**Three-pole motor contactor for control cabinets**

**Who needs it**
- Panel builders who switch three-phase motors from 24 V DC controls.

**Duty**
- Motors up to 15 kW at 400 V; 32 A continuous.
- One normally open auxiliary contact, 10 A.
- Ten million mechanical operations.
- Opens by itself whenever the control supply fails.

**Control supply**
- Closes at 20.4 V with a warm coil.
- Never draws more than 2 A; holds on 1 W or less.

**Size**
- At most 50 mm wide, 95 mm high and 110 mm deep.
- At most 0.6 kg.

**Mounting**
- On 35 mm rails to IEC 60715, with lips 1 or 1.5 mm thick, or on two M4 screws on a 35 x 75 mm pattern.
- Comes off the rail with a screwdriver from the front, at 15 N or less.

**Wiring**
- Main wires 0.75 to 16 mm²; a ferruled 16 mm² wire is 5.3 mm high. Control wires up to 2.5 mm².
- Panel shops set their drivers to 3 N m for main and 1.2 N m for control terminals.
- A clamped 16 mm² wire withstands a pull of 100 N.

**Safety**
- IEC 60947-4-1; insulation for 500 V, impulse 6 kV, pollution degree 3.
- A finger cannot reach live metal from the front. The cabinet protects the other sides.
- Insulating parts around live metal meet UL 94 V-0.

**Accessories**
- Takes our existing clip-on blocks. Their hooks enter slots whose outer edges lie 22 mm apart, centred on the middle pole, and then slide 7 mm sideways.
- A 6 x 4 mm post, flush with the face when open, drives them by at least 4 mm.

**Volume and cost**
- 200,000 a year.
- A mid-priced catalogue product: cost matters, but not ahead of reliability.

The designer's answer:

**What the motor, the supply and the screwdriver ask**

- A 15 kW motor takes about 28 A (15,000 / (1.73 x 400 x 0.85 x 0.9)), so 32 A sizes the copper.
- The magnet's worst case is 20.4 V with the coil at 75 °C, at the full open gap.
- The terminals' worst case is 3 N m on a main screw, then 100 N on its wire.
- 500 V at pollution degree 3 asks for 6.3 mm of creepage on a plastic of CTI 600; 6 kV asks for 5.5 mm through air.

**Fitting magnet and poles into the width**

1. **The magnet lies behind the contacts.** Side by side, a 31.6 mm bobbin and three poles at 11.6 mm pitch need 66 mm, against 50 allowed. Stacked, the pole block is 36 mm wide and a control strip adds 9. The depth comes to 97 mm, or 99 with the rims round the driver holes.

2. **Each pole breaks twice.** A hinged single contact needs a braid that flexes ten million times. A loose copper bridge needs none, and opens two gaps of 3.5 mm. Its waist is 4.8 x 1.5 = 7.2 mm², so it carries 4.4 A/mm². The tips are silver tin oxide.

3. **The stroke is 5 mm, of which 1.5 is overtravel.** The bridges land after 3.5 mm. The carrier goes on, so the contact springs alone press them and take up wear. Each spring gives about 1.0 N/mm x 6 mm = 6 N on its bridge. The stroke also drives the accessories.

**Closing at 20.4 V, holding on 1 W**

4. **The centre legs meet in a V.** I estimate 7.8 N of pull across the open gap. The return springs ask for 3.7 N, or 5.2 N with scatter and friction. Flat poles pull 1.6 times less, about 4.9 N, and might not start.

5. **Electronics switch between two currents.** A plain coil held to 1 W would carry 0.30 A through the same 11.3 ohm. That is 22% of the 1.37 A available at 20.4 V, and gives about 5% of the pull, 0.4 N. So the board drives up to 1.5 A to close, then 0.2 A to hold. Shut, the magnet holds an estimated 58 N against about 27 N of springs.

6. **The centre legs never touch.** Each is 0.15 mm short, and the wedge's flanks are relieved by 0.35 mm. This keeps remanence from holding the contactor shut.

7. **Rubber takes both blows.** The core hangs on two 10 mm bushes squeezed into 9 mm between base and bobbin. Two pads stop the opening armature. To close the contacts again it would need about 15 mJ (4.3 N x 3.5 mm); I estimate that the pads return 7.

**Keeping the phases apart**

8. **One moulded carrier moves all four bridges.** Its web runs in slots of the barriers and closes most of each slot. Steel U plates round the contacts draw the arcs outward. Roofs on the carrier lie between the contacts and the cover's openings.

**Getting 16 mm² into an 11.6 mm pitch**

9. **Main terminals are boxes that rise round the strap.** Under a washer the wire lies beside the screw. Two lanes need 5 + 2 x 5.3 = 15.6 mm, while even a 50 mm product allows a pitch of only about 13. A single lane tilts the washer. The box puts the wire behind the strap and opens to 6.8 x 6.6 mm.

10. **The strap takes the torque.** Its tongue is 3 x 6 mm of hard-rolled copper. Bent in its own plane it sees at most 3000 / (3 x 6²/6) = 167 MPa, which soft copper would not bear.

11. **Control terminals sit on two levels.** The coil terminals are at the front and the auxiliary ones on a step 20.5 mm behind, so both pairs can be wired from the ends of one narrow strip.

**Gripping two thicknesses of rail**

12. **Two fixed hooks and one sprung latch.** Both have slopes that wedge lips of 1 to 1.5 mm against the groove's floor. A weaker latch spring would release more easily but grip less.

**Making 200,000 a year**

- Base, housing, carrier and bobbin: injection moulded in PA6-GF30 V0. Slides form the base's barbs and the housing's wire bays; the carrier parts through its web.
- Covers and latch: moulded in PA6 V0. The front cover and latch need no slides.
- Laminations: stamped from 1 mm DC01 steel and riveted in stacks of 14.
- Straps, bridges, arc plates, brackets and coil terminals: progressive dies, so each has one thickness and rounded corners.
- Terminal boxes: folded from 1.5 mm strip, tapped through both lapped ends, case-hardened, plated and baked.
- Terminal screws: cold headed, thread rolled, hardened and plated.
- Clamp washers: pressed, and staked onto the control screws. Their nuts: cold formed and tapped.
- Springs: coiled with closed ends.
- Rubber: bushes moulded, pads die-cut.
- Board: FR4, with its parts placed by machine.
- Bought: contact tips, rivets, pins, magnet wire, cover and strap screws.

**Assembly, with the housing as the fixture**

1. Braze the tips, rivet the stacks, wind the bobbin, solder its board on and put the return springs on its pegs. Load bridges and contact springs into the carrier.
2. Slide the main straps into the housing from its ends, drop in the nuts, add the auxiliary straps, and screw all eight down from behind. Press in the pads.
3. Add arc plates and carrier from the front. Offer up the armature from behind and pin it.
4. Fit brackets, boxes and main screws, then coil terminals and control screws.
5. Seat the coil from behind and solder its board to the terminals' legs while both lie open. Add the core, then snap on the base with its latch.
6. Snap on the side covers and screw on the front cover.

**Check against the brief**

Three verdicts ask for things that the model after this text doesn't have yet: a case depth (driver torques), a circuit (supply current) and stronger ears (ten million operations). These hold up its release.

- Size: met, 50 x 95 x 110 mm allowed and 45 x 85 x 99 mm drawn, of which the rims round the driver holes take 2 mm of depth; 87.4 high with the latch pulled out.
- Mass: met, 0.6 kg allowed and about 0.5 kg estimated, of which the two steel stacks are 0.19.
- 32 A, motor switching and 10 A auxiliary: sized, to be tested for heating and breaking capacity to IEC 60947-4-1. The auxiliary path is thinnest at its bridge, 2.4 x 0.8 = 1.9 mm².
- Closing at 20.4 V: to be tested; estimated 7.8 N against 5.2 N.
- Supply current: 1.5 A, to be set by the board; to be tested. The model shows the board bare, and its circuit has still to be designed. Holding power: to be tested, estimated 0.8 W.
- Opening on supply failure: to be tested; remanence estimated under 3 N.
- Ten million operations: to be tested. The carrier's ears see an estimated 27 MPa on a weld line, which is at the edge of what it bears. So the 2 mm ears must be thickened.
- Rails and M4 pattern: met; the groove is 35.6 mm, the gap for the lips narrows from 1.7 to 0.8 mm at the hooks, and the holes lie on 35 x 75. The housing overhangs the holes, so the driver must come in at a slant of about 11° (6.5 mm in 34, with a 3 mm key). This calls for hex socket screws and a ball-ended key.
- Release at 15 N: to be tested; estimated 14 N. The latch spring is 16 mm long when free and reaches 11.8 N at full travel (2.1 N/mm x 5.6 mm), and friction brings it to about 14. A spring 1 mm longer would reach 14 N alone (2.1 x 6.6), and about 16 with friction. The friction is a guess, so the release force must be measured. The shorter spring grips with 2.1 N less, and the grip has to be tested on both rails.
- Wire sizes: met; the main box opens to 6.6 mm for the 5.3 mm ferruled wire and closes to 0.15 mm, and the control washers lift 3.5 mm. Ferruled control wires are to be tested: the narrower lane beside a control screw is about 1.8 mm wide, just enough for a solid 2.5 mm² wire.
- Driver torques: missed on the main terminals, to be tested on the control terminals. The main box needs its hardening to bear 3 N m on the screw; the case depth for this has to be worked out, and a deep case may make the folds brittle.
- 100 N wire pull: to be tested. The pull bends the box's two sides edgewise, over a height of 13.8 mm, and 100 x 13.8 / (2 x 1.5 x 9.2²/6) = 33 MPa is little even for soft steel.
- Insulation: to be tested; estimated 7.8 mm at the tightest collar, 9 between poles. The plastic must be a CTI 600 grade.
- Finger safety from the front: met with the screws tightened, to be tested with them undone. The main driver holes are 7 mm, the post's window is 8 mm high, and all four covers have rims 2 mm high round the driver holes. The main screw heads lie 6.5 mm deep, or 4.1 when fully undone. A fingertip of 4 mm radius sinks 2.1 mm into such a hole (4 - √(4² - 3.5²)), and without the rims it would touch an undone head. The auxiliary screw heads can come within 3.8 mm of their rims' tops, the coil's within 3.3, and there it sinks 2.0 mm into the bevelled 6.5 mm holes (0.35 + 4 - √(4² - 3.25²)). Without the rims these heads would come within 1.8 and 1.3 mm. The rims have to clear the existing clip-on blocks. The wire bays stay open and rely on the cabinet.
- V-0: the grades chosen are V-0, but their rating has to be confirmed for the thin walls; the front cover's collars end 0.7 mm thick.
- Accessories: met for slots (22 mm over their edges, with 7 mm of slide), post (6 x 4 mm) and travel (5 mm); to be tested with the existing blocks for room over the rims.
- Cost: not costed.

One more weak spot is the snap arm of each auxiliary cover, which strains about 2.1% as it goes in (1.5 x 1.2 x 0.66 / 7.5²). Repeated removal needs a test.

design.py (build123d, millimetres) builds the pieces and their assembly, and ends with product, the parts list, where each made piece names the folder of its shop programs. Its other words: bodies: what moves as one, the first standing still; joins: how the copies of a body hold; joints: a tree, each at 0 in the pose drawn; stops: copies that meet at the end of a range; couples: gears, screws, belts and cables; followers: pushed along until they touch; springs: their two ends; cables: drawn only; order: each copy with the way it comes from, and how far; show: about six seconds of the product at work; stands: false if it is held, hung or bolted down; mounted: what a wall, door or bench holds; pushed: stays until it is moved on; yearly: how many are made in a year; spec: the ratings, loads, sizes and flows of such a product. Part 1 of 2:

FILE: design.py
"""Three-pole motor contactor, 32 A, with one auxiliary contact and an electronic 24 V DC coil.

The pieces are drawn with x across from the middle pole, y up from the middle and z forward from the rear face.
"""
from math import cos, radians, tan

from build123d import *


DRAFT, WALL, PLAY, CORNER = 0.5, 1.2, 0.2, 0.6
FUNNEL, FUNNEL_ANGLE = 2, 22  # lead-in of the seats that are joined out of sight
LEFT, BLOCK, RIGHT = -18, 18, 27  # the pole block, and the control strip on its right
END, FRONT = 42.5, 97
MIDDLE, STRIP = (LEFT + RIGHT) / 2, 22.3  # middle of the base, and line of the control terminals
PITCH = 11.6
POLES = (-PITCH, 0, PITCH)
MAIN_Y, COIL_Y, AUX_Y = 30.5, 19, 35.8  # rows of terminal screws
STROKE, OVERTRAVEL = 5, 1.5

# Base
FLANGE, CHANNEL_W, FLOOR = 7.5, 13, 5.5
FIX_D, FIX_HOLES = 4.5, ((MIDDLE + 17.5, 37.5), (MIDDLE - 17.5, -37.5))  # two M4 screws on 35 x 75
BASE_END, BASE_WALL, SEAM = 32.5, 1.4, 53
RAIL_Y, RAIL_Z, RAIL_LIP, GRIP = 17.8, 4.8, 1.7, 2  # groove for top-hat rails TH35-7.5 and TH35-15 to IEC 60715; it hooks on at a tilt of 7 degrees
HOOK_X, HOOK_Y, HOOK_Z, HOOK_LEAD_IN = (9, 19), (RAIL_Y - GRIP, RAIL_Y), (0.6, RAIL_Z - RAIL_LIP), 0.4
TILT_Y, TILT_Z = 38, 0.8  # the upper rear edge is bevelled, and clears the panel meanwhile
JAW_RUN, JAW_RISE = 0.5, 0.9  # slopes in hooks and latch press lips of 1 to 1.5 onto the groove's floor
FOOT_RIB, CRADLE_WALL, PILLAR_TOP = 12.6, 1.4, 22
CLASP_Y, CLASP_TIP, CATCH_Z, BARB = (21, 29), 36, (38, 41.5), 0.85

# Rail latch
LIP_X, LIP_Y, LIP_Z = (5, CHANNEL_W / 2), (-18.4, -29.5), 1.5  # lips of the base that keep it
POST_Y, POST_Z, LATCH_BARB = (-34, -35.6), 1.9, 0.7  # post of the base: seat of the spring, and stop for the barb
LATCH_W, TAIL_W, TAIL_Z, LATCH_HEEL = CHANNEL_W - 0.6, 2 * LIP_X[0] - 0.6, (0.3, LIP_Z + PLAY), -27
LATCH_TRAVEL, LATCH_SEAT, LATCH_AXIS = 2.6, -21, FLOOR - 2
NOSE_Y, NOSE_REACH, NOSE_LAND, RAMP_Y = -15.4, 1, 0.3, -17.6  # a rail holds the nose half a millimetre back, against the spring

# Magnet: two E stacks, pole face to pole face
SHEET, SHEETS = 1, 14  # strip to +-0.03, so a stack is 14.5 at most
STACK, STACK_ROOM = SHEET * SHEETS, 14.8
CENTRE_LEG, WINDOW, OUTER_LEG, YOKE, E_HEIGHT = 18, 10, 9, 8, 20
VEE, VEE_LAND = 6, 1.5  # the centre legs meet in a V, which pulls 1.6 times as hard across the open gap as flat poles
VEE_SINK = 3  # the V lies behind the outer poles, so that the bobbin's bore guides the armature's leg all through the stroke
RESIDUAL_GAP = 0.15  # each centre leg is so much short, against remanence
FLANK_RELIEF = 0.35  # off each flank of the wedge: shut, it has 0.5 to either side, and the bore lets the legs shift 0.25 on each other
E_END = CENTRE_LEG / 2 + WINDOW + OUTER_LEG
RIVET_D, PIN_D, HOLE_PLAY = 2, 3, 0.1
RIVETS = [(side * (E_END - OUTER_LEG / 2), height) for side in (1, -1) for height in (YOKE / 2, E_HEIGHT - YOKE / 2)]
CORE_Z = SEAM - STROKE - 2 * E_HEIGHT
BUSH_D, BUSH_L = 10, 5
BUFFER_W, BUFFER_Y, BUFFER_T, BUFFER_FREE = 10, (24, 31), 6, 1  # two rubber pads stop the armature as it opens
BOBBIN_X, BOBBIN_Y, BOBBIN_Z = 15.8, 18.5, (16.5, 39.5)
BORE, TUBE_WALL, WINDING = (STACK_ROOM + 0.3, CENTRE_LEG + 0.4), 1, 6.8
RETURN_X, PEG_D, CARRIER_PEG, BOBBIN_PEG = 13, 4.4, 1.6, 5
COIL_OHMS = 11.3  # 750 turns; the board sets 1.5 A to pull in and 0.2 A to hold
BOARD_W, BOARD_T, BOARD_R, BOARD_Z = 44, 1.6, 1, (FLANGE + PLAY, SEAM - PLAY)
COIL_PIN_D, COIL_PIN_X, COIL_PIN_HOLE = 1, (9.6, 19.6), 1.2  # the wire's ends are wrapped and soldered on two pins, which carry the board
COIL_BOSS, COIL_BOSS_X, LEAD_SLOT, STANDOFF_Y = 3.2, (8.6, 13.6), (9, 10), (13, 16)
COIL_PIN_Y, COIL_PIN_Z = 7, BOBBIN_Z[1] + COIL_BOSS / 2

# Contact housing
APRON, RIM, DECK = 45, 94.5, 91.8
BAY_W, BAY_Y, BAY_Z = 10.5, 24, (55, 90.5)
HEAD_SEAT_Y, HEAD_SEAT_Z = 37, (87.7, 88.7)  # each bay's front wall steps in under the screw's head
SILL_Y, SILL_Z = 35.8, 60.5  # a sill fills each bay behind the open box
TAP_W, TAP_Y = 3.5, (38.6, 40.6)  # windows in the backs of the outer bays
NOTCH_X = (12.8, 16)  # notches for accessories in the rim
CHAMBER_W, CHAMBER_Y, VENT_Y, TROUGH_W = 9.9, (8.2, 17.8), (19.3, 22.7), 7.4
WAIST_Z, RIB_Y = 67.4, (14, 15.8)
COLLAR_D, COLLAR_BORE = 9.9, 8.4  # the cover's collars sink in round the live screw heads: 7.8 to the outside, 9 to the next pole
PRESSER_X = (9.4, 14.2)  # ribs that centre the bobbin and hold it down
COVER_SCREWS = ((PITCH / 2, 21.2), (-PITCH / 2, -21.2))
BOSS_D, PILOT_D = 6, 2.5
STEP_X, STEP_Y, STEP_FACE, STEP_PLATE = BLOCK + PLAY, 26.2, 76.5, 1.8  # the auxiliary terminals lie on a step
LEDGE_Y, LEDGE_Z = 40.3, 59
AUX_CHAMBER_Y, AUX_WAIST_Z = 9, 63.5
LANE_X = RIGHT - 1.05  # the wall is thin beside the control screws, so that 2.5 mm2 passes on either side of them
WELL_X, WELL_Y, WELL_Z, WELL_W, AUX_WELL_Z = 24.8, 24.5, 69.3, 4.2, 57.7  # hollows under the control terminals

# Main poles
STRAP_T, STRAP_W, STRAP_TOP, STRAP_Y = 3, 8.8, 72, (8, 35)
TONGUE_W, TONGUE_Y, ANCHOR_Y = 6, 26, 19.3  # the tongue reaches into the box; a screw from behind anchors the strap
TIP_D, TIP_T, TIP_Y = 5, 1, 11.5
BOX_W, BOX_Y, GUARD_W, GUARD_L, GUARD_NECK = 9.8, (26.3, 35.5), 9.4, 7, 4.4
BOX_T, BOX_R, BOX_LAP, BOX_INSIDE = 1.5, 0.8, 0.15, 10.6
BOX_OPENING, BOX_TOP = 4, BOX_INSIDE + 2 * BOX_T + BOX_LAP  # it opens to 6.6, for 0.75 to 16 mm2 wire
BRACKET_T, BRACKET_R, BRACKET_H, BRACKET_Y = 1, 0.8, 15, (24.5, 35)
ARC_T, ARC_R, ARC_W, ARC_H, ARC_Y, ARC_Z = 0.8, 0.8, 9.3, 8, (8.5, 17.5), 74.5  # on ledges, clear of strap and bridge
BRIDGE = dict(t=1.5, length=30, end=5.2, shoulder=6.4, waist=4.8, neck=9.6, peg=2.6)
BRIDGE_Z = STRAP_TOP + 2 * TIP_T + STROKE - OVERTRAVEL

# Control terminals and auxiliary contact
SEAT_DEPTH, WIRE_GAP, WIRE_LANE, CONTROL_HOLE = 10, 1, 2.5, 6.5
AUX_TOP, COIL_TOP = STEP_FACE - SEAT_DEPTH, FRONT - SEAT_DEPTH
PAD_W, PAD_REACH = 6.6, 5.8
WASHER_T, WASHER_R, WASHER_W, WASHER_L, WASHER_FLAT, WING_ANGLE = 1.2, 2.4, 6.8, 7, 4.4, 20
WASHER_HOLE, STAKE_RING, STAKE_DEPTH = 3.2, (3.9, 4.9), 0.35
WASHER_H = (WASHER_W - WASHER_FLAT) / 2 * tan(radians(WING_ANGLE)) + WASHER_T / 2 * (1 + 1 / cos(radians(WING_ANGLE)))
PAD_HOLE, NUT_W, NUT_H, NUT_CORNERS = 3.7, 6, 3.5, 8  # a square nut lies behind each pad
AUX_T, AUX_W, AUX_START = 1.5, 3, 4.6
AUX_SHANK_X, AUX_SHANK_Y = (-3.9, AUX_W / 2), 18  # each strap is wide on the side away from its cover's snap arm
AUX_ANCHOR, AUX_ANCHOR_Z = (sum(AUX_SHANK_X) / 2, 21.5), 62  # and is screwed down from behind
AUX_RELIEF_X, AUX_RELIEF_Y = 0.8, (24, 26)  # its edge steps back where that arm bends in
AUX_NOTCH_X = -2.3  # beyond the washer its end keeps off the pole block's wall, for creepage to the third pole
AUX_TIP_D, AUX_TIP_T, AUX_TIP_Y = 2.5, 0.8, 6.3
AUX_BRIDGE = dict(t=0.8, length=16, end=3.2, shoulder=3.8, waist=2.4, neck=6.6, peg=1.2)
AUX_BRIDGE_Z = AUX_TOP + 2 * AUX_TIP_T + STROKE - OVERTRAVEL
LEG_T, LEG_R, LEG_X, LEG_Y, LEG_TIP = 1, 0.8, 18.4, (10.7, 14.3), 40  # legs of the coil terminals

# Carrier: a web with a tower for each bridge, the auxiliary one too
WEB, TOWER_W, TOWER_Y, TOWER_TOP = 2.2, 8.8, 4.5, 90
AUX_TOWER_W, AUX_TOWER_Y, AUX_TOWER_Z = 6, 3, (60, 83)
ROOF, GUIDE_H, EAR_T, EAR_HOLE = 1.5, 3.5, 2, 3.7  # the ears' holes clear the spring pin's free 3.5
ARMATURE_PIN_L, FLOAT = 18, (EAR_HOLE - PIN_D - HOLE_PLAY) / 2
SHIELD_W, SHIELD_Y, AUX_SHIELD_Y = 7.2, 10, 8  # roofs between the contacts and the covers' openings
POST_W, POST_H = 6, 4

# Covers
MAIN_HOLE, SINK_D, SINK_Z = 7, 6.1, 93.7
HOLE_RIM = 2  # rims round the driver holes keep a fingertip off the heads of undone screws
PANEL_Y, POCKET_Z, BEVEL = 12.4, 93, 0.35
PANEL_HOLLOWS = (((-16.8, -7), (-7.8, 4.6)), ((-13.2, -7), (0, 11.2)), ((12.2, 16.8), (-4.6, 11.2)))
WINDOW_X, WINDOW_Y = (-4, 11), 4
SLOT_X, SLOT_Y, LIP_END, LIP_EDGE, LIP_UNDER = (-3.6, 11), (6.7, 11), 3.4, 9.1, 95.5  # bayonet slots for accessories
LIP_NOSE, LIP_DETENT = 0.6, 0.2
LABEL_FIELD, PLUG_FIELD, FIELD_DEPTH = ((-17.4, -4.5), (-12.2, 4.6)), ((19.7, 26.2), (-10.2, 9.2)), 0.1
LABEL_X, KEY_X, KEY_Y, KEY_LEAD_IN = (-17, -5.1), (14.5, 16.1), (5.9, 11), (0.7, 1.6)
PLUG_HOLE, PLUG_AT = 2.6, (22.7, 7.5)  # seat of a clip-on accessory; it has no sockets, as this coil's suppressor is on the board
PLUG_SLOTS = (((20.6, 25.8), (4.1, 5.5)), ((20.7, 24.8), (-5.2, -3.7)), ((21.2, 24.3), (-8.2, -6.7)))
AUX_COVER_LEFT, ENTRY_LEG, PRISE_W = STEP_X + 0.1, 3, 2.6
FINGER_X, FINGER_Y = (1.25, 3.3), (2, 4)  # fingers behind each control hole
ARM_X, ARM_BARB, NOSE = (24.6, 25.6), 0.8, 2  # snap arms of the side covers
COIL_ARM_Y, COIL_ARM_TIP = (6, 8.6), 84.5  # the arms end clear of the carrier as it swings on into the buffers
AUX_ARM_Y, AUX_ARM_TIP = (27.6, 31.2), 65.2

# Fully undone, a terminal screw leaves its thread and turns free before it can press on its cover.
MAIN_SCREW = dict(d=5, pitch=0.8, length=16, blank=4.5, neck=0.8, neck_d=4.4, dog=1, head=8, height=3.5, cross=5, deep=2.4, slot=1.2)
CONTROL_SCREW = dict(d=3.5, pitch=0.6, length=7, blank=3.1, neck=1.5, neck_d=3, dog=0, head=5.5, height=2.2, cross=3.4, deep=1.3, slot=0.8)
COVER_SCREW = dict(d=2.9, length=13, head=5.5, height=2.4, cross=3.8, deep=1.6, slot=0.8)
STRAP_SCREW = dict(d=3, pitch=0.5, length=5, head=5.6, height=2.4, cross=3, deep=1.4, slot=0)
SCREW_Z = STRAP_TOP + BRACKET_T + MAIN_SCREW["length"]
RUN_OUT = 2  # room over a main screw's head: it backs out of the open box, whose hole keeps its dog, and goes over two turns in again
CROWN_Z = SCREW_Z + MAIN_SCREW["height"] + RUN_OUT
COIL_FINGER_Z, AUX_FINGER_Z = (nut + CONTROL_SCREW["length"] + PLAY for nut in (COIL_TOP - LEG_T, AUX_TOP - AUX_T))

# At 20.4 V and 75 C (1030 ampere-turns) the magnet pulls 7.8 N when open, against 3.7 N of springs (5.2 N with scatter and friction),
# and 44 N against 20 N where the contacts touch. Shut, it holds 58 N against 27 N; remanence keeps under 3 N.
# The return springs bear three times the weight of what moves.
# Springs
CONTACT_SPRING = dict(wire=0.5, outer=4.6, active_coils=9, free_length=14, fitted_length=TOWER_TOP - ROOF - BRIDGE_Z - BRIDGE["t"])
AUX_SPRING = dict(wire=0.3, outer=2.4, active_coils=14, free_length=10.6, fitted_length=AUX_TOWER_Z[1] - ROOF - AUX_BRIDGE_Z - AUX_BRIDGE["t"])
RETURN_SPRING = dict(wire=0.4, outer=5.6, active_coils=10, free_length=23.5, fitted_length=SEAM - BOBBIN_Z[1])
LATCH_SPRING = dict(wire=0.5, outer=3.2, active_coils=15, free_length=16, fitted_length=LATCH_SEAT - POST_Y[0])


def span(size, centre=0):
    return centre - size / 2, centre + size / 2


def wider(limits, by):
    return min(limits) - by, max(limits) + by


def either_side(limits, centre=0):
    return [(centre + side * limits[0], centre + side * limits[1]) for side in (1, -1)]


def both_ends(y, xs):
    return [(x, side * y) for side in (1, -1) for x in xs]


def blocks(x, y, z, along="z", draft=DRAFT, at=(0,), ends=False, fit=False):
    """Blocks between the limits x, y and z, at each x in at, and at both ends of the product if ends.
    Along the pull they narrow by the draft, from the first limit to the second; with fit, the sizes hold at the narrow end."""
    k, solids = "xyz".index(along), []
    for side in (1, -1) if ends else (1,):
        limits = [x, (side * y[0], side * y[1]), z]
        (start, stop), u, v = (limits[(k + i) % 3] for i in range(3))
        depth = abs(stop - start)
        lean = depth * tan(radians(draft))
        w, h = (abs(b - a) + 2 * lean * fit for a, b in (u, v))
        middle = [start if i == k else sum(limits[i]) / 2 for i in range(3)]
        plane = Plane(middle, [i == (k + 1) % 3 for i in range(3)], [(i == k) * (stop - start) for i in range(3)])
        solid = plane * Rot(X=90) * Pos(-w / 2, 0, -h / 2) * Solid.make_wedge(w, depth, h, lean, lean, w - lean, h - lean)
        solids += [Pos(X=shift) * solid for shift in at]
    return solids


def pad(*limits, **options):
    add(blocks(*limits, **options))


def pocket(*limits, **options):
    add(blocks(*limits, **options), mode=Mode.SUBTRACT)


def funnel(x, y, mouth, **options):
    """A lead-in to a seat that opens forward."""
    pocket(x, y, (mouth, mouth - FUNNEL), draft=FUNNEL_ANGLE, fit=True, **options)


def round_pad(d, centres, z, draft=DRAFT, mode=Mode.ADD):
    """Round bosses, or holes, that narrow by the draft from the first z to the second."""
    with BuildSketch(Plane((0, 0, z[0]), (1, 0, 0), (0, 0, z[1] - z[0]))) as circles:
        with Locations([(x, y if z[1] > z[0] else -y) for x, y in centres]):
            Circle(d / 2)
    extrude(circles.sketch, abs(z[1] - z[0]), taper=draft, mode=mode)


def hole(*sizes, **options):
    round_pad(*sizes, mode=Mode.SUBTRACT, **options)


def wedge(corners, y):
    """A barb: its outline in x and z, between the limits y."""
    with BuildSketch(Plane.XZ.offset(-max(y))) as outline:
        Polygon(*corners, align=None)
    extrude(outline.sketch, abs(y[1] - y[0]), dir=(0, -1, 0))


def jaw(corners, x, mode=Mode.ADD):
    """A part of the rail mount: its outline in y and z, between the limits x."""
    with BuildSketch(Plane.YZ.offset(min(x))) as outline:
        Polygon(*corners, align=None)
    extrude(outline.sketch, abs(x[1] - x[0]), dir=(1, 0, 0), mode=mode)


def snap_arm(y, root, tip):
    pad((ARM_X[0] - 0.1, ARM_X[1] + 0.1), y, (root, tip))
    wedge([(ARM_X[1] - PLAY, tip), (ARM_X[1] + ARM_BARB, tip + NOSE - 0.4), (ARM_X[1] + ARM_BARB, tip + NOSE), (ARM_X[1] - PLAY, tip + NOSE)], wider(y, -PLAY))

def make_base():
    lean, channel, board = tan(radians(DRAFT)), span(CHANNEL_W, MIDDLE), (LEG_X - BOARD_T, LEG_X)
    with BuildPart() as base:
        with BuildSketch(Plane.YZ.offset(LEFT)):
            half = [(END - FLANGE * lean, 0), (END, FLANGE), (BASE_END + (SEAM - FLANGE) * lean, FLANGE), (BASE_END, SEAM)]
            Polygon(*half, *[(-y, z) for y, z in reversed(half)], align=None)
        extrude(amount=RIGHT - LEFT)
        fillet(base.edges().filter_by(lambda edge: abs(edge.center().Y) > END - 1 and edge.length < END), CORNER)
        hole(FIX_D, FIX_HOLES, (0, FLANGE), draft=0)
        pocket(channel, span(2 * END + 2), (0, FLOOR))
        # room for the magnet, rail groove, cored feet, and a notch that bares the latch's eye to the front
        pocket(wider(channel, -PLAY), (POST_Y[1] - 0.8, -END - 1), (0, FLANGE))
        pocket(wider((LEFT, RIGHT), -BASE_WALL), span(2 * (CLASP_Y[0] - BASE_WALL)), (SEAM, FLANGE))
        pocket(wider((LEFT, RIGHT), -BASE_WALL - WALL), span(2 * (BASE_END - BASE_WALL)), (SEAM, FLANGE))
        pocket(wider((LEFT, RIGHT), 1), span(2 * RAIL_Y), (0, RAIL_Z), fit=True)
        pocket(wider((LEFT, RIGHT), 1), (0, -RAIL_Y), (0, 1), draft=30, fit=True)
        for cell in ((CHANNEL_W / 2 + BASE_WALL, FOOT_RIB), (FOOT_RIB + BASE_WALL, RIGHT - MIDDLE - BASE_WALL)):
            for x in either_side(cell, MIDDLE):
                for y in ((RAIL_Y + BASE_WALL, BASE_END - BASE_WALL), (BASE_END, END - BASE_WALL)):
                    pocket(x, y, (0, FLOOR), ends=True)
        # solid feet under the heads of the fixing screws
        for (x, y), side in zip(FIX_HOLES, (1, -1)):
            pad(span(8, x), (side * (BASE_END - 0.5), side * (END - 1)), (0, FLOOR), draft=0)
            pocket(span(FIX_D + 0.4, x), span(FIX_D + 1.6, y - side * 0.6), (0, FLOOR))
        jaw([(TILT_Y, 0), (END, 0), (END, TILT_Z)], (LEFT, RIGHT), Mode.SUBTRACT)
        # rail hooks and latch lips, each moulded through a window in the floor
        for x in either_side((LIP_X[0], LIP_X[1] + 1), MIDDLE):
            pad(x, LIP_Y, (0, LIP_Z), draft=0)
        add(base_windows(), mode=Mode.SUBTRACT)
        (tip, root), (back, face) = HOOK_Y, HOOK_Z
        for x in either_side(HOOK_X, MIDDLE):
            jaw([(tip, back), (root + 1, back), (root + 1, face + JAW_RISE), (root, face + JAW_RISE), (root - JAW_RUN, face),
                 (tip + 2 * HOOK_LEAD_IN, face), (tip, face - HOOK_LEAD_IN)], x)
        # post for the latch's spring, with two ribs that guide the spring and stop the latch
        pad(wider(channel, 1), POST_Y, (FLOOR, POST_Z))
        pad(span(WALL), (LATCH_HEEL - LATCH_TRAVEL, POST_Y[1]), (FLOOR, POST_Z), at=span(LATCH_SPRING["outer"] + 0.5 + WALL, MIDDLE))
        # cradles for the bushes and slotted pillars for the board
        for x in either_side((STACK_ROOM / 2 + PLAY, STACK / 2 + BUSH_L + PLAY + CRADLE_WALL)):
            pad(x, span(BUSH_D + 2 * (PLAY + CRADLE_WALL)), (FLANGE, BOBBIN_Z[0]))
        pad(wider(board, 1.7), span(3.8, BOARD_W / 2), (FLANGE, PILLAR_TOP), ends=True)
        for x, y, mouth in ((span(STACK + 2 * BUSH_L), span(BUSH_D), BOBBIN_Z[0]), (board, span(BOARD_W), PILLAR_TOP)):
            pocket(wider(x, PLAY), wider(y, PLAY), (mouth, FLANGE), fit=True)
            funnel(wider(x, PLAY), wider(y, PLAY), mouth)
        # recesses and barbs for the housing's clasps
        for face, out in ((LEFT, -1), (RIGHT, 1)):
            add(clasp_recesses(face, out), mode=Mode.SUBTRACT)
            root, low, high = face - out * BASE_WALL, CATCH_Z[0] + PLAY, CATCH_Z[1] - PLAY
            for y in either_side(wider(CLASP_Y, -2 - PLAY)):
                wedge([(root, low), (root + out * (PLAY + BARB), low), (root + out * (PLAY + BARB), low + 0.8), (root, high)], y)
    return base.part


def base_windows():
    hooks = [(x, HOOK_Y, (FLANGE, HOOK_Z[1])) for x in either_side(HOOK_X, MIDDLE)]
    lips = [(x, LIP_Y, (FLANGE, LIP_Z)) for x in either_side(LIP_X, MIDDLE)]
    return [solid for x, y, z in hooks + lips for solid in blocks(wider(x, 0.1), wider(y, 0.1), z)]


def clasp_recesses(face, out):
    return blocks((face, face - out * BASE_WALL), wider(CLASP_Y, PLAY), (CLASP_TIP - 0.5, SEAM), draft=0, ends=True)

def make_rail_latch():
    # A slider with a ramped nose; the barb on its tail snaps behind the post, and a screwdriver pulls its eye
    back, top, shoulder, tail = TAIL_Z[1], FLOOR - PLAY, -RAIL_Y - PLAY, PLAY - END
    with BuildPart() as latch:
        pad(span(LATCH_W), (shoulder, LATCH_HEEL), (back, top))
        pad(span(TAIL_W), (shoulder, tail), TAIL_Z, draft=0)
        face, root = HOOK_Z[1], NOSE_Y - NOSE_REACH
        jaw([(NOSE_Y, face - NOSE_LAND), (NOSE_Y, face), (root, face), (root - 1.5 * JAW_RUN, face + 1.5 * JAW_RISE),
             (shoulder - 1, face + 1.5 * JAW_RISE), (shoulder - 1, TAIL_Z[0]), (RAMP_Y, TAIL_Z[0])], span(TAIL_W))
        jaw([(POST_Y[1], back), (POST_Y[1], POST_Z + LATCH_BARB), (POST_Y[1] - 0.6, POST_Z + LATCH_BARB), (POST_Y[1] - 2.2, back)], span(LATCH_SPRING["outer"]))
        pocket(span(LATCH_SPRING["outer"] + 0.5), (LATCH_SEAT, LATCH_HEEL - 1), (top, back))
        pocket(span(2), wider((shoulder, LATCH_HEEL), -WALL), (top, back + WALL), at=span(8))
        pocket(span(5), (tail + 1.5, tail + 4), TAIL_Z, draft=0)
    return latch.part


def make_contact_housing():
    strip, nut = (BLOCK, RIGHT - WALL), NUT_W + 0.3
    aux_seat, step_rim = AUX_TOP - AUX_T, STEP_FACE - STEP_PLATE
    with BuildPart() as housing:
        with BuildSketch(Pos(MIDDLE, 0, CLASP_TIP)):
            RectangleRounded(RIGHT - LEFT, 2 * END, CORNER)
        extrude(amount=RIM - CLASP_TIP)
        # from the rear: aprons over the base, four clasps, hollows under the contacts, ribs on the bobbin
        pocket(wider((LEFT, RIGHT), -WALL + 0.1), span(2 * (END - WALL)), (CLASP_TIP, SEAM))
        for y, z in ((span(2 * CLASP_Y[0]), SEAM), ((CLASP_Y[1], BASE_END + 0.3), SEAM), ((CLASP_Y[1], END + 1), APRON)):
            pocket(wider((LEFT, RIGHT), 1), y, (CLASP_TIP, z), ends=True)
        for y in (span(2 * RIB_Y[0]), (RIB_Y[1], VENT_Y[1])):
            pocket(span(CHAMBER_W), y, (SEAM, WAIST_Z), at=POLES, ends=True)
        hole(STRAP_SCREW["d"] + 0.4, both_ends(ANCHOR_Y, POLES), (WAIST_Z, STRAP_TOP - 1), draft=0)
        for y in (span(2 * AUX_CHAMBER_Y), (AUX_CHAMBER_Y + WALL, RIB_Y[1]), (STEP_Y + WALL, AUX_Y - nut / 2 - WALL)):
            pocket(strip, y, (SEAM, AUX_WAIST_Z), ends=True)
        pocket(strip, (RIB_Y[1] + WALL, STEP_Y), (SEAM, AUX_ANCHOR_Z), ends=True)
        hole(STRAP_SCREW["d"] + 0.4, both_ends(AUX_ANCHOR[1], [STRIP + AUX_ANCHOR[0]]), (AUX_ANCHOR_Z, AUX_TOP), draft=0)
        pocket(strip, (STEP_Y + WALL, LEDGE_Y - WALL), (SEAM, AUX_WELL_Z - WALL), ends=True)
        for x in either_side(PRESSER_X):
            pad(x, RIB_Y, (SEAM, BOBBIN_Z[1]), ends=True)
        # hollows in the sills, of which the middle ones grip the buffers, and room for the armature to sink into these
        for y in (wider(BUFFER_Y, -0.1), (BASE_END, SILL_Y - WALL)):
            pocket(span(BUFFER_W - 0.2), y, (SEAM, SEAM + BUFFER_T), at=POLES, ends=True)
        pocket(span(STACK_ROOM + 1), span(2 * E_END + 2), (SEAM, SEAM + BUFFER_FREE))
        # from the front: the cover's seat, arc chambers, vent pockets and screw bosses
        pocket(span(2 * (BLOCK - WALL)), span(2 * (END - WALL)), (RIM, DECK), draft=0)
        pocket((LEFT, BLOCK + 1.5), span(2 * (PANEL_Y + PLAY)), (RIM, DECK), draft=0)
        pocket(span(CHAMBER_W), span(2 * CHAMBER_Y[1]), (DECK, ARC_Z + 2.5), at=POLES)
        pocket(span(CHAMBER_W), CHAMBER_Y, (DECK, ARC_Z), at=POLES, ends=True)
        for width, reach in ((CHAMBER_W, CHAMBER_Y[0] - WALL), (TROUGH_W, CHAMBER_Y[1])):
            pocket(span(width), span(2 * reach), (DECK, STRAP_TOP), at=POLES)
        pocket(span(CHAMBER_W), VENT_Y, (DECK, STRAP_TOP), at=POLES, ends=True)
        round_pad(BOSS_D, COVER_SCREWS, (STRAP_TOP, DECK))
        hole(PILOT_D, COVER_SCREWS, (DECK, STRAP_TOP + 2.5))
        hole(COLLAR_D + 2 * PLAY, both_ends(MAIN_Y, POLES), (DECK, HEAD_SEAT_Z[1]), draft=0)
        hole(MAIN_SCREW["d"] + 0.5, both_ends(MAIN_Y, POLES), (DECK, HEAD_SEAT_Z[0] - 1), draft=0)
        # the control strip: auxiliary chamber, coil terminal seats, and the two steps
        pocket(span(2 * (strip[1] - STRIP), STRIP), span(2 * AUX_CHAMBER_Y), (RIM, AUX_TOP))
        pocket(strip, (AUX_CHAMBER_Y + WALL, STEP_Y + 1), (RIM, COIL_TOP - LEG_T), ends=True)
        pocket((strip[0], WELL_X), (AUX_CHAMBER_Y + WALL, LEG_Y[1] + 0.45), (RIM, WELL_Z), ends=True)
        pocket(wider((LEG_X, LEG_X + LEG_T), PLAY), wider(LEG_Y, PLAY), (WELL_Z, AUX_WAIST_Z), ends=True)
        pocket((STEP_X, RIGHT + 1), (STEP_Y + PLAY, END + 1), (RIM, step_rim), ends=True, fit=True)
        for y, z in ((STEP_Y + PLAY, aux_seat), (LEDGE_Y, LEDGE_Z)):
            pocket((STEP_X, strip[1]), (y, END + 1), (step_rim, z), ends=True)
        for y, z in (((LEG_Y[1] + 0.45, STEP_Y + 1), (RIM, COIL_TOP - LEG_T)), ((AUX_ARM_Y[1] + 0.6, END + 1), (step_rim, aux_seat))):
            pocket((STRIP, LANE_X), y, z, ends=True)
        # pockets that keep the nuts from turning, and wells for the screws' tips
        for y, seat, well_end, well_floor in ((COIL_Y, COIL_TOP - LEG_T, WELL_Y, WELL_Z), (AUX_Y, aux_seat, AUX_Y + nut / 2, AUX_WELL_Z)):
            pocket(span(nut, STRIP), span(nut, y), (seat, seat - NUT_H - PLAY), ends=True)
            pocket(span(WELL_W, STRIP), (y - nut / 2, well_end), (seat, well_floor), ends=True)
        # passages and guide slots for the carrier
        pocket(span(TOWER_W + 0.5), span(2 * TOWER_Y + 0.6), (STRAP_TOP, WAIST_Z), at=POLES)
        pocket(span(AUX_TOWER_W + 0.4, STRIP), span(2 * AUX_TOWER_Y + 0.5), (AUX_TOP, AUX_WAIST_Z), draft=0)
        for mouth, width in ((DECK, WEB + 0.8), (SEAM, WEB + 0.65)):
            pocket((-PITCH, STRIP), span(width), (mouth, WAIST_Z))
        # from the ends: wire bays, and slots for the straps and their tips
        add(wire_bays(), mode=Mode.SUBTRACT)
        pocket(span(TAP_W), TAP_Y, (SEAM, BAY_Z[0] + 1), draft=0, at=(-PITCH, PITCH), ends=True)
        for x in either_side(NOTCH_X):
            pocket(x, (END - WALL, END), (RIM, DECK), draft=0, ends=True)
        add(snap_windows(1) + snap_windows(-1), mode=Mode.SUBTRACT)
    return housing.part


def wire_bays():
    steps = ((HEAD_SEAT_Y, BAY_Z), (SILL_Y, (BAY_Z[0], HEAD_SEAT_Z[0])), (BAY_Y, (SILL_Z, HEAD_SEAT_Z[0])))
    bays = [solid for y, z in steps for solid in blocks(span(BAY_W), (END, y), z, "y", at=POLES, ends=True)]
    bays += blocks(span(TIP_D + 0.4), (BAY_Y + 1, CHAMBER_Y[1] - 1), (STRAP_TOP, STRAP_TOP + TIP_T + PLAY), "y", at=POLES, ends=True, fit=True)
    # a groove over each auxiliary strap clears its anchor screw's tip
    groove, screw_tip = STRAP_SCREW["d"] + 0.4, AUX_ANCHOR_Z + STRAP_SCREW["length"]
    bays += blocks(span(groove, AUX_ANCHOR[0]), (END, AUX_ANCHOR[1] - groove / 2), (AUX_TOP, screw_tip + 0.7), "y", at=[STRIP], ends=True, fit=True)
    # each strap's slot has a flat seat and a drafted roof
    for xs, x, y, floor, roof in ((POLES, span(STRAP_W), (BAY_Y + 1, STRAP_Y[0] - PLAY), STRAP_TOP - STRAP_T, STRAP_TOP),
                                  ([STRIP], AUX_SHANK_X, (END, AUX_SHANK_Y - PLAY), AUX_TOP - AUX_T, AUX_TOP),
                                  ([STRIP], span(AUX_W), (END, AUX_START - PLAY), AUX_TOP - AUX_T, AUX_TOP + AUX_TIP_T)):
        bays += blocks(wider(x, 0.15), y, (floor, floor + 1), "y", draft=0, at=xs, ends=True)
        bays += blocks(wider(x, 0.15), y, (floor + 1, roof + PLAY), "y", at=xs, ends=True, fit=True)
    return bays


def snap_windows(side):
    # windows for the barbs in the housing's left (-1) or right (1) wall
    x = (RIGHT, RIGHT - WALL - 0.3) if side > 0 else (LEFT, LEFT + WALL + 0.3)
    windows = [(wider(CLASP_Y, -2), CATCH_Z)]
    if side > 0:
        windows += [(y, (tip - PLAY, tip + NOSE + PLAY)) for y, tip in ((COIL_ARM_Y, COIL_ARM_TIP), (AUX_ARM_Y, AUX_ARM_TIP))]
    return [solid for y, z in windows for solid in blocks(x, y, z, "x", draft=0, ends=True)]


def make_front_cover():
    screws, collar = both_ends(MAIN_Y, POLES), HEAD_SEAT_Z[1] + PLAY
    with BuildPart() as cover:
        with BuildSketch(Plane.XY.offset(RIM)):
            RectangleRounded(2 * BLOCK, 2 * END, CORNER)
        extrude(amount=FRONT - RIM)
        round_pad(COLLAR_D, screws, (RIM, collar))
        hole(COLLAR_BORE, screws, (collar, CROWN_Z))
        chamfer(cover.edges().group_by(Axis.Z)[-1], 0.25)
        round_pad(MAIN_HOLE + 2 * WALL, screws, (FRONT, FRONT + HOLE_RIM))
        hole(MAIN_HOLE, screws, (FRONT + HOLE_RIM, CROWN_Z), draft=0)
        # behind: a panel for the pockets, ribs on the barriers and on the arc plates, screw bosses
        pad(span(2 * BLOCK), span(2 * PANEL_Y), (RIM, DECK), draft=0)
        for x, y in PANEL_HOLLOWS:
            pocket(x, y, (DECK, RIM), draft=0)
        pad(span(WALL + PLAY), (PANEL_Y, BAY_Y), (RIM, DECK), draft=0, at=span(PITCH), ends=True)
        pad(span(2 * (BLOCK - WALL - PLAY)), (VENT_Y[1], BAY_Y), (RIM, DECK), draft=0, ends=True)
        pad(span(4), (ARC_Y[1] - 1.4, ARC_Y[1]), (RIM, ARC_Z + ARC_H + PLAY), at=POLES, ends=True)
        round_pad(SINK_D + 1.6, COVER_SCREWS, (RIM, DECK), draft=0)
        hole(SINK_D, COVER_SCREWS, (FRONT, SINK_Z))
        hole(COVER_SCREW["d"] + 0.3, COVER_SCREWS, (DECK, SINK_Z), draft=0)
        # window for the carrier's post, bayonet slots, label slot and two key slots
        pocket(WINDOW_X, span(2 * WINDOW_Y), (FRONT, POCKET_Z))
        pocket(span(-2 * WINDOW_X[0]), span(2 * WINDOW_Y), (FRONT, DECK))
        for x, y in (((LIP_END, SLOT_X[1]), SLOT_Y), (SLOT_X, (LIP_EDGE, SLOT_Y[1]))):
            pocket(x, y, (FRONT, POCKET_Z), ends=True)
            pocket(wider(x, BEVEL), wider(y, BEVEL), (FRONT, FRONT - 0.5), draft=45, ends=True)
        # each lip has a bevelled nose and a detent on its edge
        for side in (1, -1):
            with BuildSketch(Plane.XY.offset(LIP_UNDER)):
                edge = LIP_EDGE + LIP_DETENT
                lip = ((0, SLOT_Y[0]), (LIP_END, SLOT_Y[0]), (LIP_END, edge - LIP_NOSE), (LIP_END - LIP_NOSE, edge), (0, edge))
                Polygon(*[(x, side * y) for x, y in lip[::side]], align=None)
            extrude(amount=FRONT - LIP_UNDER - 0.5)
        add(under_lips(), mode=Mode.SUBTRACT)
        pocket(*LABEL_FIELD, (FRONT, FRONT - FIELD_DEPTH), draft=0)
        pocket(LABEL_X, (-SLOT_Y[1], -LIP_EDGE), (FRONT, POCKET_Z))
        for x, y, lead_in in zip(either_side(KEY_X), reversed(either_side(KEY_Y)), KEY_LEAD_IN):
            pocket(x, y, (FRONT, RIM), draft=0)
            pocket((max(x), max(x) + lead_in), y, (FRONT, FRONT - 0.5), draft=0)
    return cover.part


def under_lips():
    return blocks((SLOT_X[0], LIP_END + 0.3), (SLOT_Y[0], LIP_EDGE + 0.3), (DECK, LIP_UNDER), ends=True)


def control_hole(width, y, face, under, fingers):
    """A bevelled hole for the screwdriver, with four fingers behind it that guide the blade and keep the washer in, and so the screw.
    The rim round it takes up the cover's whole width."""
    top = face + HOLE_RIM
    pad(width, span(CONTROL_HOLE + 2 * WALL, y), (under, top), draft=0)
    for x in either_side(FINGER_X, STRIP):
        for limits in either_side(FINGER_Y, y):
            pad(x, limits, (under, fingers), draft=0)
    hole(CONTROL_HOLE, [(STRIP, y)], (top, fingers))
    hole(CONTROL_HOLE + 2 * BEVEL, [(STRIP, y)], (top, top - 0.5), draft=45)

def make_coil_cover():
    with BuildPart() as cover:
        pad((BLOCK + PLAY, RIGHT), span(2 * STEP_Y), (RIM, FRONT), draft=0)
        chamfer(cover.edges().group_by(Axis.Z)[-1], PLAY)
        for y in (COIL_Y, -COIL_Y):
            control_hole((BLOCK + PLAY, RIGHT), y, FRONT, RIM, COIL_FINGER_Z)
        pocket(*PLUG_FIELD, (FRONT, FRONT - FIELD_DEPTH), draft=0)
        pocket(span(7, STRIP), (STEP_Y - 0.4, STEP_Y), (FRONT, RIM), draft=0, ends=True)
        hole(PLUG_HOLE, [PLUG_AT], (FRONT, RIM), draft=0)
        for x, y in PLUG_SLOTS:
            pocket(x, y, (FRONT, RIM), draft=0)
        # ribs that hold the terminals down and stop the wire, and two snap arms
        pad((BLOCK + PLAY, ARM_X[1]), span(WALL, sum(LEG_Y) / 2), (RIM, COIL_TOP + PLAY), ends=True)
        for y in either_side(COIL_ARM_Y):
            snap_arm(y, RIM, COIL_ARM_TIP)
    return cover.part


def make_aux_cover(side):
    """The cover of the upper (1) or lower (-1) auxiliary terminal."""
    under, foot, left = STEP_FACE - STEP_PLATE, AUX_TOP + PLAY, AUX_COVER_LEFT
    with BuildPart() as cover:
        pad((left, RIGHT - PLAY), (STEP_Y + 0.35, END), (under, STEP_FACE), draft=0)
        control_hole((left, RIGHT - PLAY), AUX_Y, STEP_FACE, under, AUX_FINGER_Z)
        pocket(span(PRISE_W, STRIP), (STEP_Y, STEP_Y + 0.9), (STEP_FACE, under), draft=0)
        # cheeks beside the wire entry end clear of the wires' lanes
        for x in ((left, left + 1), (LANE_X - PLAY - 1, LANE_X - PLAY)):
            pad(x, (END - ENTRY_LEG, END), (under, AUX_TOP + WIRE_LANE))
        # wire stop and snap arm
        pad((left, STRIP + 1), (AUX_ARM_Y[1] - WALL, AUX_ARM_Y[1]), (under, foot))
        snap_arm(AUX_ARM_Y, under, AUX_ARM_TIP)
    return cover.part if side > 0 else mirror(cover.part, Plane.XZ)


def make_carrier():
    # A web in the barriers' slots, a tower for each bridge and two ears for the armature
    towers = [(POLES, TOWER_W, TOWER_Y, (SEAM, TOWER_TOP), BRIDGE, BRIDGE_Z, CONTACT_SPRING),
              ([STRIP], AUX_TOWER_W, AUX_TOWER_Y, AUX_TOWER_Z, AUX_BRIDGE, AUX_BRIDGE_Z, AUX_SPRING)]
    ear, pin_z = (STACK_ROOM / 2, STACK_ROOM / 2 + EAR_T), SEAM - YOKE / 2
    with BuildPart() as carrier:
        pad(span(2 * PITCH), span(WEB), (SEAM, TOWER_TOP), draft=0)
        pad((PITCH, STRIP - AUX_TOWER_W / 2 + 1), span(WEB), (AUX_TOWER_Z[0], TOWER_TOP), draft=0)
        pad(span(SHIELD_W), (0, SHIELD_Y), (TOWER_TOP - ROOF, TOWER_TOP), "y", ends=True)
        pad(span(AUX_TOWER_W, STRIP), (0, AUX_SHIELD_Y), (AUX_TOWER_Z[1] - ROOF, AUX_TOWER_Z[1]), "y", ends=True)
        for xs, width, half, (low, high), bridge, floor, spring in towers:
            pad(span(width), (0, half), (low, high), "y", at=xs, ends=True)
            pocket(span(width - 2 * WALL), (half, WEB / 2), (low + ROOF, floor - ROOF), "y", at=xs, ends=True)
            # the bridge goes in through the wide part of the window, and its waist drops into the narrow part
            roof = high - ROOF
            for size, start in ((bridge["waist"], floor), (bridge["shoulder"], floor + GUIDE_H)):
                pocket(span(size + 0.3), (half, 0), (start, roof), "y", at=xs, ends=True, fit=True)
            round_pad(spring["outer"] - 2 * spring["wire"] - 0.3, [(x, 0) for x in xs], (roof + 0.5, roof - 1.2), draft=0)
        # the armature hangs on the rear of the ears' holes, and is free to settle on the core
        pocket(span(2 * ear[0]), (TOWER_Y, 0), (SEAM - 1, SEAM + FLOAT), "y", ends=True, fit=True)
        for x in either_side(ear):
            pad(x, (0, TOWER_Y), (pin_z - PIN_D - 0.5, SEAM + 1), "y", ends=True)
        with Locations((0, 0, pin_z + FLOAT)):
            Cylinder(EAR_HOLE / 2, 2 * ear[1], rotation=(0, 90, 0), mode=Mode.SUBTRACT)
        round_pad(PEG_D, [(RETURN_X, 0), (-RETURN_X, 0)], (SEAM + 1, SEAM - CARRIER_PEG), draft=0)
        pad(span(POST_W), span(POST_H), (TOWER_TOP - 1, FRONT), draft=0)
        pocket(span(POST_W - 2 * ROOF), span(POST_H), (TOWER_TOP + 1, FRONT - 2), draft=0)
    return carrier.part

def make_bobbin():
    # Two flanges on a square tube, with stand-offs for the board
    room, front = wider(BOBBIN_Z, -WALL), BOBBIN_Z[1]
    with BuildPart() as bobbin:
        with BuildSketch(Plane.XY.offset(BOBBIN_Z[0])):
            RectangleRounded(2 * BOBBIN_X, 2 * BOBBIN_Y, 2)
        extrude(amount=front - BOBBIN_Z[0])
        pad((BOBBIN_X, LEG_X - BOARD_T), STANDOFF_Y, BOBBIN_Z, draft=0, ends=True)
        pocket(span(2 * LEG_X), (BOBBIN_Y, BORE[1] / 2 + TUBE_WALL), room, "y", ends=True)
        for x in either_side((BORE[0] / 2 + TUBE_WALL - 0.1, LEG_X)):
            pocket(x, (BOBBIN_Y, 0), room, "y", ends=True)
        for mouth, inward in zip(BOBBIN_Z, (1, -1)):
            pocket(span(BORE[0]), span(BORE[1]), (mouth, sum(BOBBIN_Z) / 2))
            pocket(span(BORE[0]), span(BORE[1]), (mouth, mouth + inward), draft=FUNNEL_ANGLE, fit=True)
        # on the front flange: pegs for the return springs, sockets for the housing's ribs, bosses for the pins and slots for the wire's ends
        round_pad(PEG_D, [(RETURN_X, 0), (-RETURN_X, 0)], (front, front + BOBBIN_PEG), draft=3)
        for x in either_side(PRESSER_X):
            pad(wider(x, 1.4), wider(RIB_Y, 1.4), (front, front + FUNNEL), draft=0, ends=True)
            funnel(x, RIB_Y, front + FUNNEL, ends=True)
        pad(COIL_BOSS_X, span(COIL_BOSS, COIL_PIN_Y), (front, front + COIL_BOSS), ends=True)
        with Locations([(sum(COIL_PIN_X) / 2, y, COIL_PIN_Z) for y in (COIL_PIN_Y, -COIL_PIN_Y)]):
            Cylinder(COIL_PIN_D / 2, COIL_PIN_X[1] - COIL_PIN_X[0], rotation=(0, 90, 0), mode=Mode.SUBTRACT)
        pocket((COIL_BOSS_X[0], LEG_X), LEAD_SLOT, (front, room[1] - 1), draft=0, ends=True)
    return bobbin.part


def make_coil_pin():
    return make_round(COIL_PIN_D, COIL_PIN_X[1] - COIL_PIN_X[0])


def make_winding():
    # The turns as one ring
    w, h = BORE[0] + 2 * TUBE_WALL + 0.15, BORE[1] + 2 * TUBE_WALL
    low, high = wider(BOBBIN_Z, -WALL - PLAY)
    with BuildPart() as winding:
        with BuildSketch(Plane.XY.offset(low)):
            RectangleRounded(w + 2 * WINDING, h + 2 * WINDING, WINDING)
            Rectangle(w, h, mode=Mode.SUBTRACT)
        extrude(amount=high - low)
    return winding.part


def mirrored(half):
    """The whole outline from its corners (x, y, radius) on the +x side."""
    return half + [(-x, y, r) for x, y, r in reversed(half)]


def rounded(outline):
    """A sketch from its corners (x, y, radius)."""
    with BuildSketch() as sketch:
        Polygon(*[corner[:2] for corner in outline], align=None)
        for x, y, r in outline:
            if r:
                fillet(sketch.vertices().sort_by_distance((x, y, 0))[0], r)
    return sketch.sketch


def blank(outline, t):
    """A flat stamping."""
    extrude(rounded(outline), t, dir=(0, 0, 1))


def folded(plane, middle_line, t, r, width, mode=Mode.ADD):
    """A strip bent along its middle line, with the inner radius r."""
    with BuildSketch(plane) as section:
        with BuildLine():
            FilletPolyline(*middle_line, radius=r + t / 2)
        trace(line_width=t)
    extrude(section.sketch, width / 2, dir=plane.z_dir, both=True, mode=mode)


def e_outline(vee):
    """The centre leg ends in a notch (vee > 0) or in the wedge that fits it."""
    reach, relief = (-VEE_SINK, 0) if vee > 0 else (VEE_SINK, FLANK_RELIEF)
    pole, leg = E_HEIGHT + reach - RESIDUAL_GAP, CENTRE_LEG / 2
    corners = [(E_END, E_HEIGHT), (E_END - OUTER_LEG, E_HEIGHT), (E_END - OUTER_LEG, YOKE), (leg, YOKE), (leg, pole + vee),
               (leg - VEE_LAND - relief, pole + vee), (VEE_LAND - relief, pole - vee)]
    return mirrored([(E_END, 0, 1), *[(x, y, 0.5) for x, y in corners]])


STRAP_OUTLINE = mirrored([(STRAP_W / 2, STRAP_Y[0], 1.5), (STRAP_W / 2, TONGUE_Y, 0.5), (TONGUE_W / 2, TONGUE_Y, 0.6), (TONGUE_W / 2, STRAP_Y[1], 1.5)])
AUX_OUTLINE = [(x, y, 0.75) for x, y in ((AUX_W / 2, AUX_START), (AUX_W / 2, AUX_RELIEF_Y[0]), (AUX_RELIEF_X, AUX_RELIEF_Y[1]),
                                         (AUX_RELIEF_X, AUX_Y - PAD_W / 2), (PAD_W / 2, AUX_Y - PAD_W / 2), (PAD_W / 2, AUX_Y + PAD_REACH),
                                         (AUX_NOTCH_X, AUX_Y + PAD_REACH), (AUX_NOTCH_X, AUX_Y + PAD_W / 2), (AUX_SHANK_X[0], AUX_Y + PAD_W / 2),
                                         (AUX_SHANK_X[0], AUX_SHANK_Y), (-AUX_W / 2, AUX_SHANK_Y), (-AUX_W / 2, AUX_START))]


def bridge_outline(t, length, end, shoulder, waist, neck, peg):
    """The shoulders keep it in its window; the ends are narrower, to stay clear of the arc plates."""
    step = (shoulder - waist) / 5
    upper = [(waist / 2, neck / 2, step), (shoulder / 2, neck / 2, step), (end / 2, neck / 2 + 3, 0), (end / 2, length / 2, end / 4)]
    return mirrored([(x, -y, r) for x, y, r in reversed(upper)] + upper)


def make_lamination(vee):
    with BuildPart() as lamination:
        blank(e_outline(vee), SHEET)
        hole(RIVET_D + HOLE_PLAY, RIVETS, (0, SHEET), draft=0)
        hole(PIN_D + HOLE_PLAY, [(0, YOKE / 2)], (0, SHEET), draft=0)
    return lamination.part


def make_fixed_strap():
    with BuildPart() as strap:
        blank(STRAP_OUTLINE, STRAP_T)
        hole(STRAP_SCREW["d"], [(0, ANCHOR_Y)], (0, STRAP_T), draft=0)
    return strap.part


def make_bridge(size):
    """A half-sheared peg in the middle seats the contact spring."""
    t = size["t"]
    with BuildPart() as bridge:
        blank(bridge_outline(**size), t)
        round_pad(size["peg"], [(0, 0)], (t, 1.5 * t), draft=0)
        hole(size["peg"], [(0, 0)], (0, t / 2), draft=0)
    return bridge.part


def make_aux_strap():
    """The lower one is the same blank, turned over."""
    with BuildPart() as strap:
        blank(AUX_OUTLINE, AUX_T)
        hole(PAD_HOLE, [(0, AUX_Y)], (0, AUX_T), draft=0)
        hole(STRAP_SCREW["d"], [AUX_ANCHOR], (0, AUX_T), draft=0)
    return strap.part


def washer_line(wing):
    bend = Vector(WASHER_FLAT / 2, -WASHER_T / 2)
    edge = bend + Vector(wing, 0).rotate(Axis.Z, -WING_ANGLE)
    return [(-edge.X, edge.Y), (-bend.X, bend.Y), bend, edge]


def make_clamp_washer(staked=True):
    """Its wings slope down and hold the wires in. A ring punch closes its hole into the screw's neck, so that it rises with the screw."""
    with BuildPart() as washer:
        folded(Plane.XZ, washer_line(WASHER_W), WASHER_T, WASHER_R, WASHER_L)
        Box(WASHER_W, 2 * WASHER_L, 4 * WASHER_H, mode=Mode.INTERSECT)
        hole(WASHER_HOLE if staked else CONTROL_SCREW["d"] + HOLE_PLAY, [(0, 0)], (0, -WASHER_H), draft=0)
        if staked:
            with BuildSketch(Plane.XY.offset(STAKE_DEPTH - WASHER_T)):
                Circle(STAKE_RING[1] / 2)
                Circle(STAKE_RING[0] / 2, mode=Mode.SUBTRACT)
            extrude(amount=-WASHER_T, mode=Mode.SUBTRACT)
    return washer.part


def make_terminal_nut():
    with BuildPart() as nut:
        with BuildSketch():
            Rectangle(NUT_W, NUT_W)
            Circle(NUT_CORNERS / 2, mode=Mode.INTERSECT)
            Circle(CONTROL_SCREW["d"] / 2, mode=Mode.SUBTRACT)
        extrude(amount=NUT_H)
    return nut.part


LEG_BEND = LEG_X + LEG_T + LEG_R - STRIP
TERMINAL_OUTLINE = [(LEG_BEND, LEG_Y[0], 0), (PAD_W / 2, LEG_Y[0], 0.5), (PAD_W / 2, COIL_Y + PAD_REACH, 0.5), (-PAD_W / 2, COIL_Y + PAD_REACH, 0.5),
                    (-PAD_W / 2, LEG_Y[1] + 1, 0.5), (LEG_BEND + 0.6, LEG_Y[1] + 1, 0.45), (LEG_BEND + 0.6, LEG_Y[1], 0.45), (LEG_BEND, LEG_Y[1], 0)]


def make_coil_terminal(side):
    """The upper (1) or lower (-1) coil terminal: a pad for the wire, and a leg that reaches back to the board."""
    x, z = LEG_X + LEG_T / 2 - STRIP, LEG_T / 2
    with BuildPart() as terminal:
        blank(TERMINAL_OUTLINE, LEG_T)
        folded(Plane.XZ.offset(-sum(LEG_Y) / 2), [(0, z), (x, z), (x, LEG_TIP - COIL_TOP + LEG_T)], LEG_T, LEG_R, LEG_Y[1] - LEG_Y[0])
        hole(PAD_HOLE, [(0, COIL_Y)], (0, LEG_T), draft=0)
    return terminal.part if side > 0 else mirror(terminal.part, Plane.XZ)


BOX_SIDE, GUARD_Y = (BOX_W - BOX_T) / 2, BOX_Y[1] + BOX_R + BOX_T / 2
BOX_LINE = [(BOX_SIDE - (BOX_T + BOX_R) / 2, BOX_INSIDE + BOX_T / 2), (-BOX_SIDE, BOX_INSIDE + BOX_T / 2), (-BOX_SIDE, -BOX_T / 2),
            (BOX_SIDE, -BOX_T / 2), (BOX_SIDE, BOX_TOP - BOX_T / 2), (-BOX_SIDE, BOX_TOP - BOX_T / 2)]
GUARD_OUTLINE = mirrored([(GUARD_W / 2, -GUARD_L, 1.5), (GUARD_W / 2, -BOX_T - BOX_R, 0.75)])
BRACKET_LINE = [(BRACKET_Y[1], BRACKET_T / 2), (BRACKET_Y[0] + BRACKET_T / 2, BRACKET_T / 2), (BRACKET_Y[0] + BRACKET_T / 2, BRACKET_H)]
ARC_LINE = [((ARC_W - ARC_T) / 2 * side, y) for side, y in ((1, ARC_Y[0]), (1, ARC_Y[1] - ARC_T / 2), (-1, ARC_Y[1] - ARC_T / 2), (-1, ARC_Y[0]))]


def make_terminal_box():
    """A cage folded from strip, tapped through its two lapped ends. 3 N m on the screw loads it with 4.1 kN, which it bears only when hardened.
    Both ends lie wholly on the thread up to an opening of 5.4; a ferruled 16 mm2 wire is 5.3 high.
    The guard on its floor overlaps the bay's sill, so that no wire goes in behind it."""
    with BuildPart() as box:
        folded(Plane.XZ.offset(-sum(BOX_Y) / 2), BOX_LINE, BOX_T, BOX_R, BOX_Y[1] - BOX_Y[0])
        folded(Plane.YZ, [(MAIN_Y, -BOX_T / 2), (GUARD_Y, -BOX_T / 2), (GUARD_Y, -GUARD_L)], BOX_T, BOX_R, GUARD_NECK)
        extrude(Plane.XZ.offset(-GUARD_Y) * rounded(GUARD_OUTLINE), BOX_T / 2, both=True)
        hole(MAIN_SCREW["d"], [(0, MAIN_Y)], (BOX_INSIDE - BOX_R, BOX_TOP), draft=0)
    return box.part


def make_terminal_bracket():
    """Its foot keeps the screw's tip off the copper; its back is trapped behind the box."""
    with BuildPart() as bracket:
        folded(Plane.YZ, BRACKET_LINE, BRACKET_T, BRACKET_R, TONGUE_W)
    return bracket.part


def make_arc_plate():
    with BuildPart() as plate:
        folded(Plane.XY.offset(ARC_H / 2), ARC_LINE, ARC_T, ARC_R, ARC_H)
    return plate.part


def recess(cross):
    """The outline of a cross recess with a tick between each two wings."""
    eighth = [(0.5, 0.1), (0.26, 0.12), (0.21, 0.18), (0.35, 0.34)]
    quarter = eighth + [(y, x) for x, y in reversed(eighth)]
    return [tuple(round(v, 3) for v in Vector(x * cross, y * cross).rotate(Axis.Z, turn))[:2] for turn in range(0, 360, 90) for x, y in quarter]


def head_profile(size):
    """Radius and height of a pan head, from its bearing face to its crown."""
    r, h = size["head"] / 2, size["height"]
    return [(r - 0.2, 0), (r, 0.2), (r, 0.65 * h), (0.92 * r, 0.85 * h), (0.75 * r, 0.96 * h), (0.5 * r, h)]
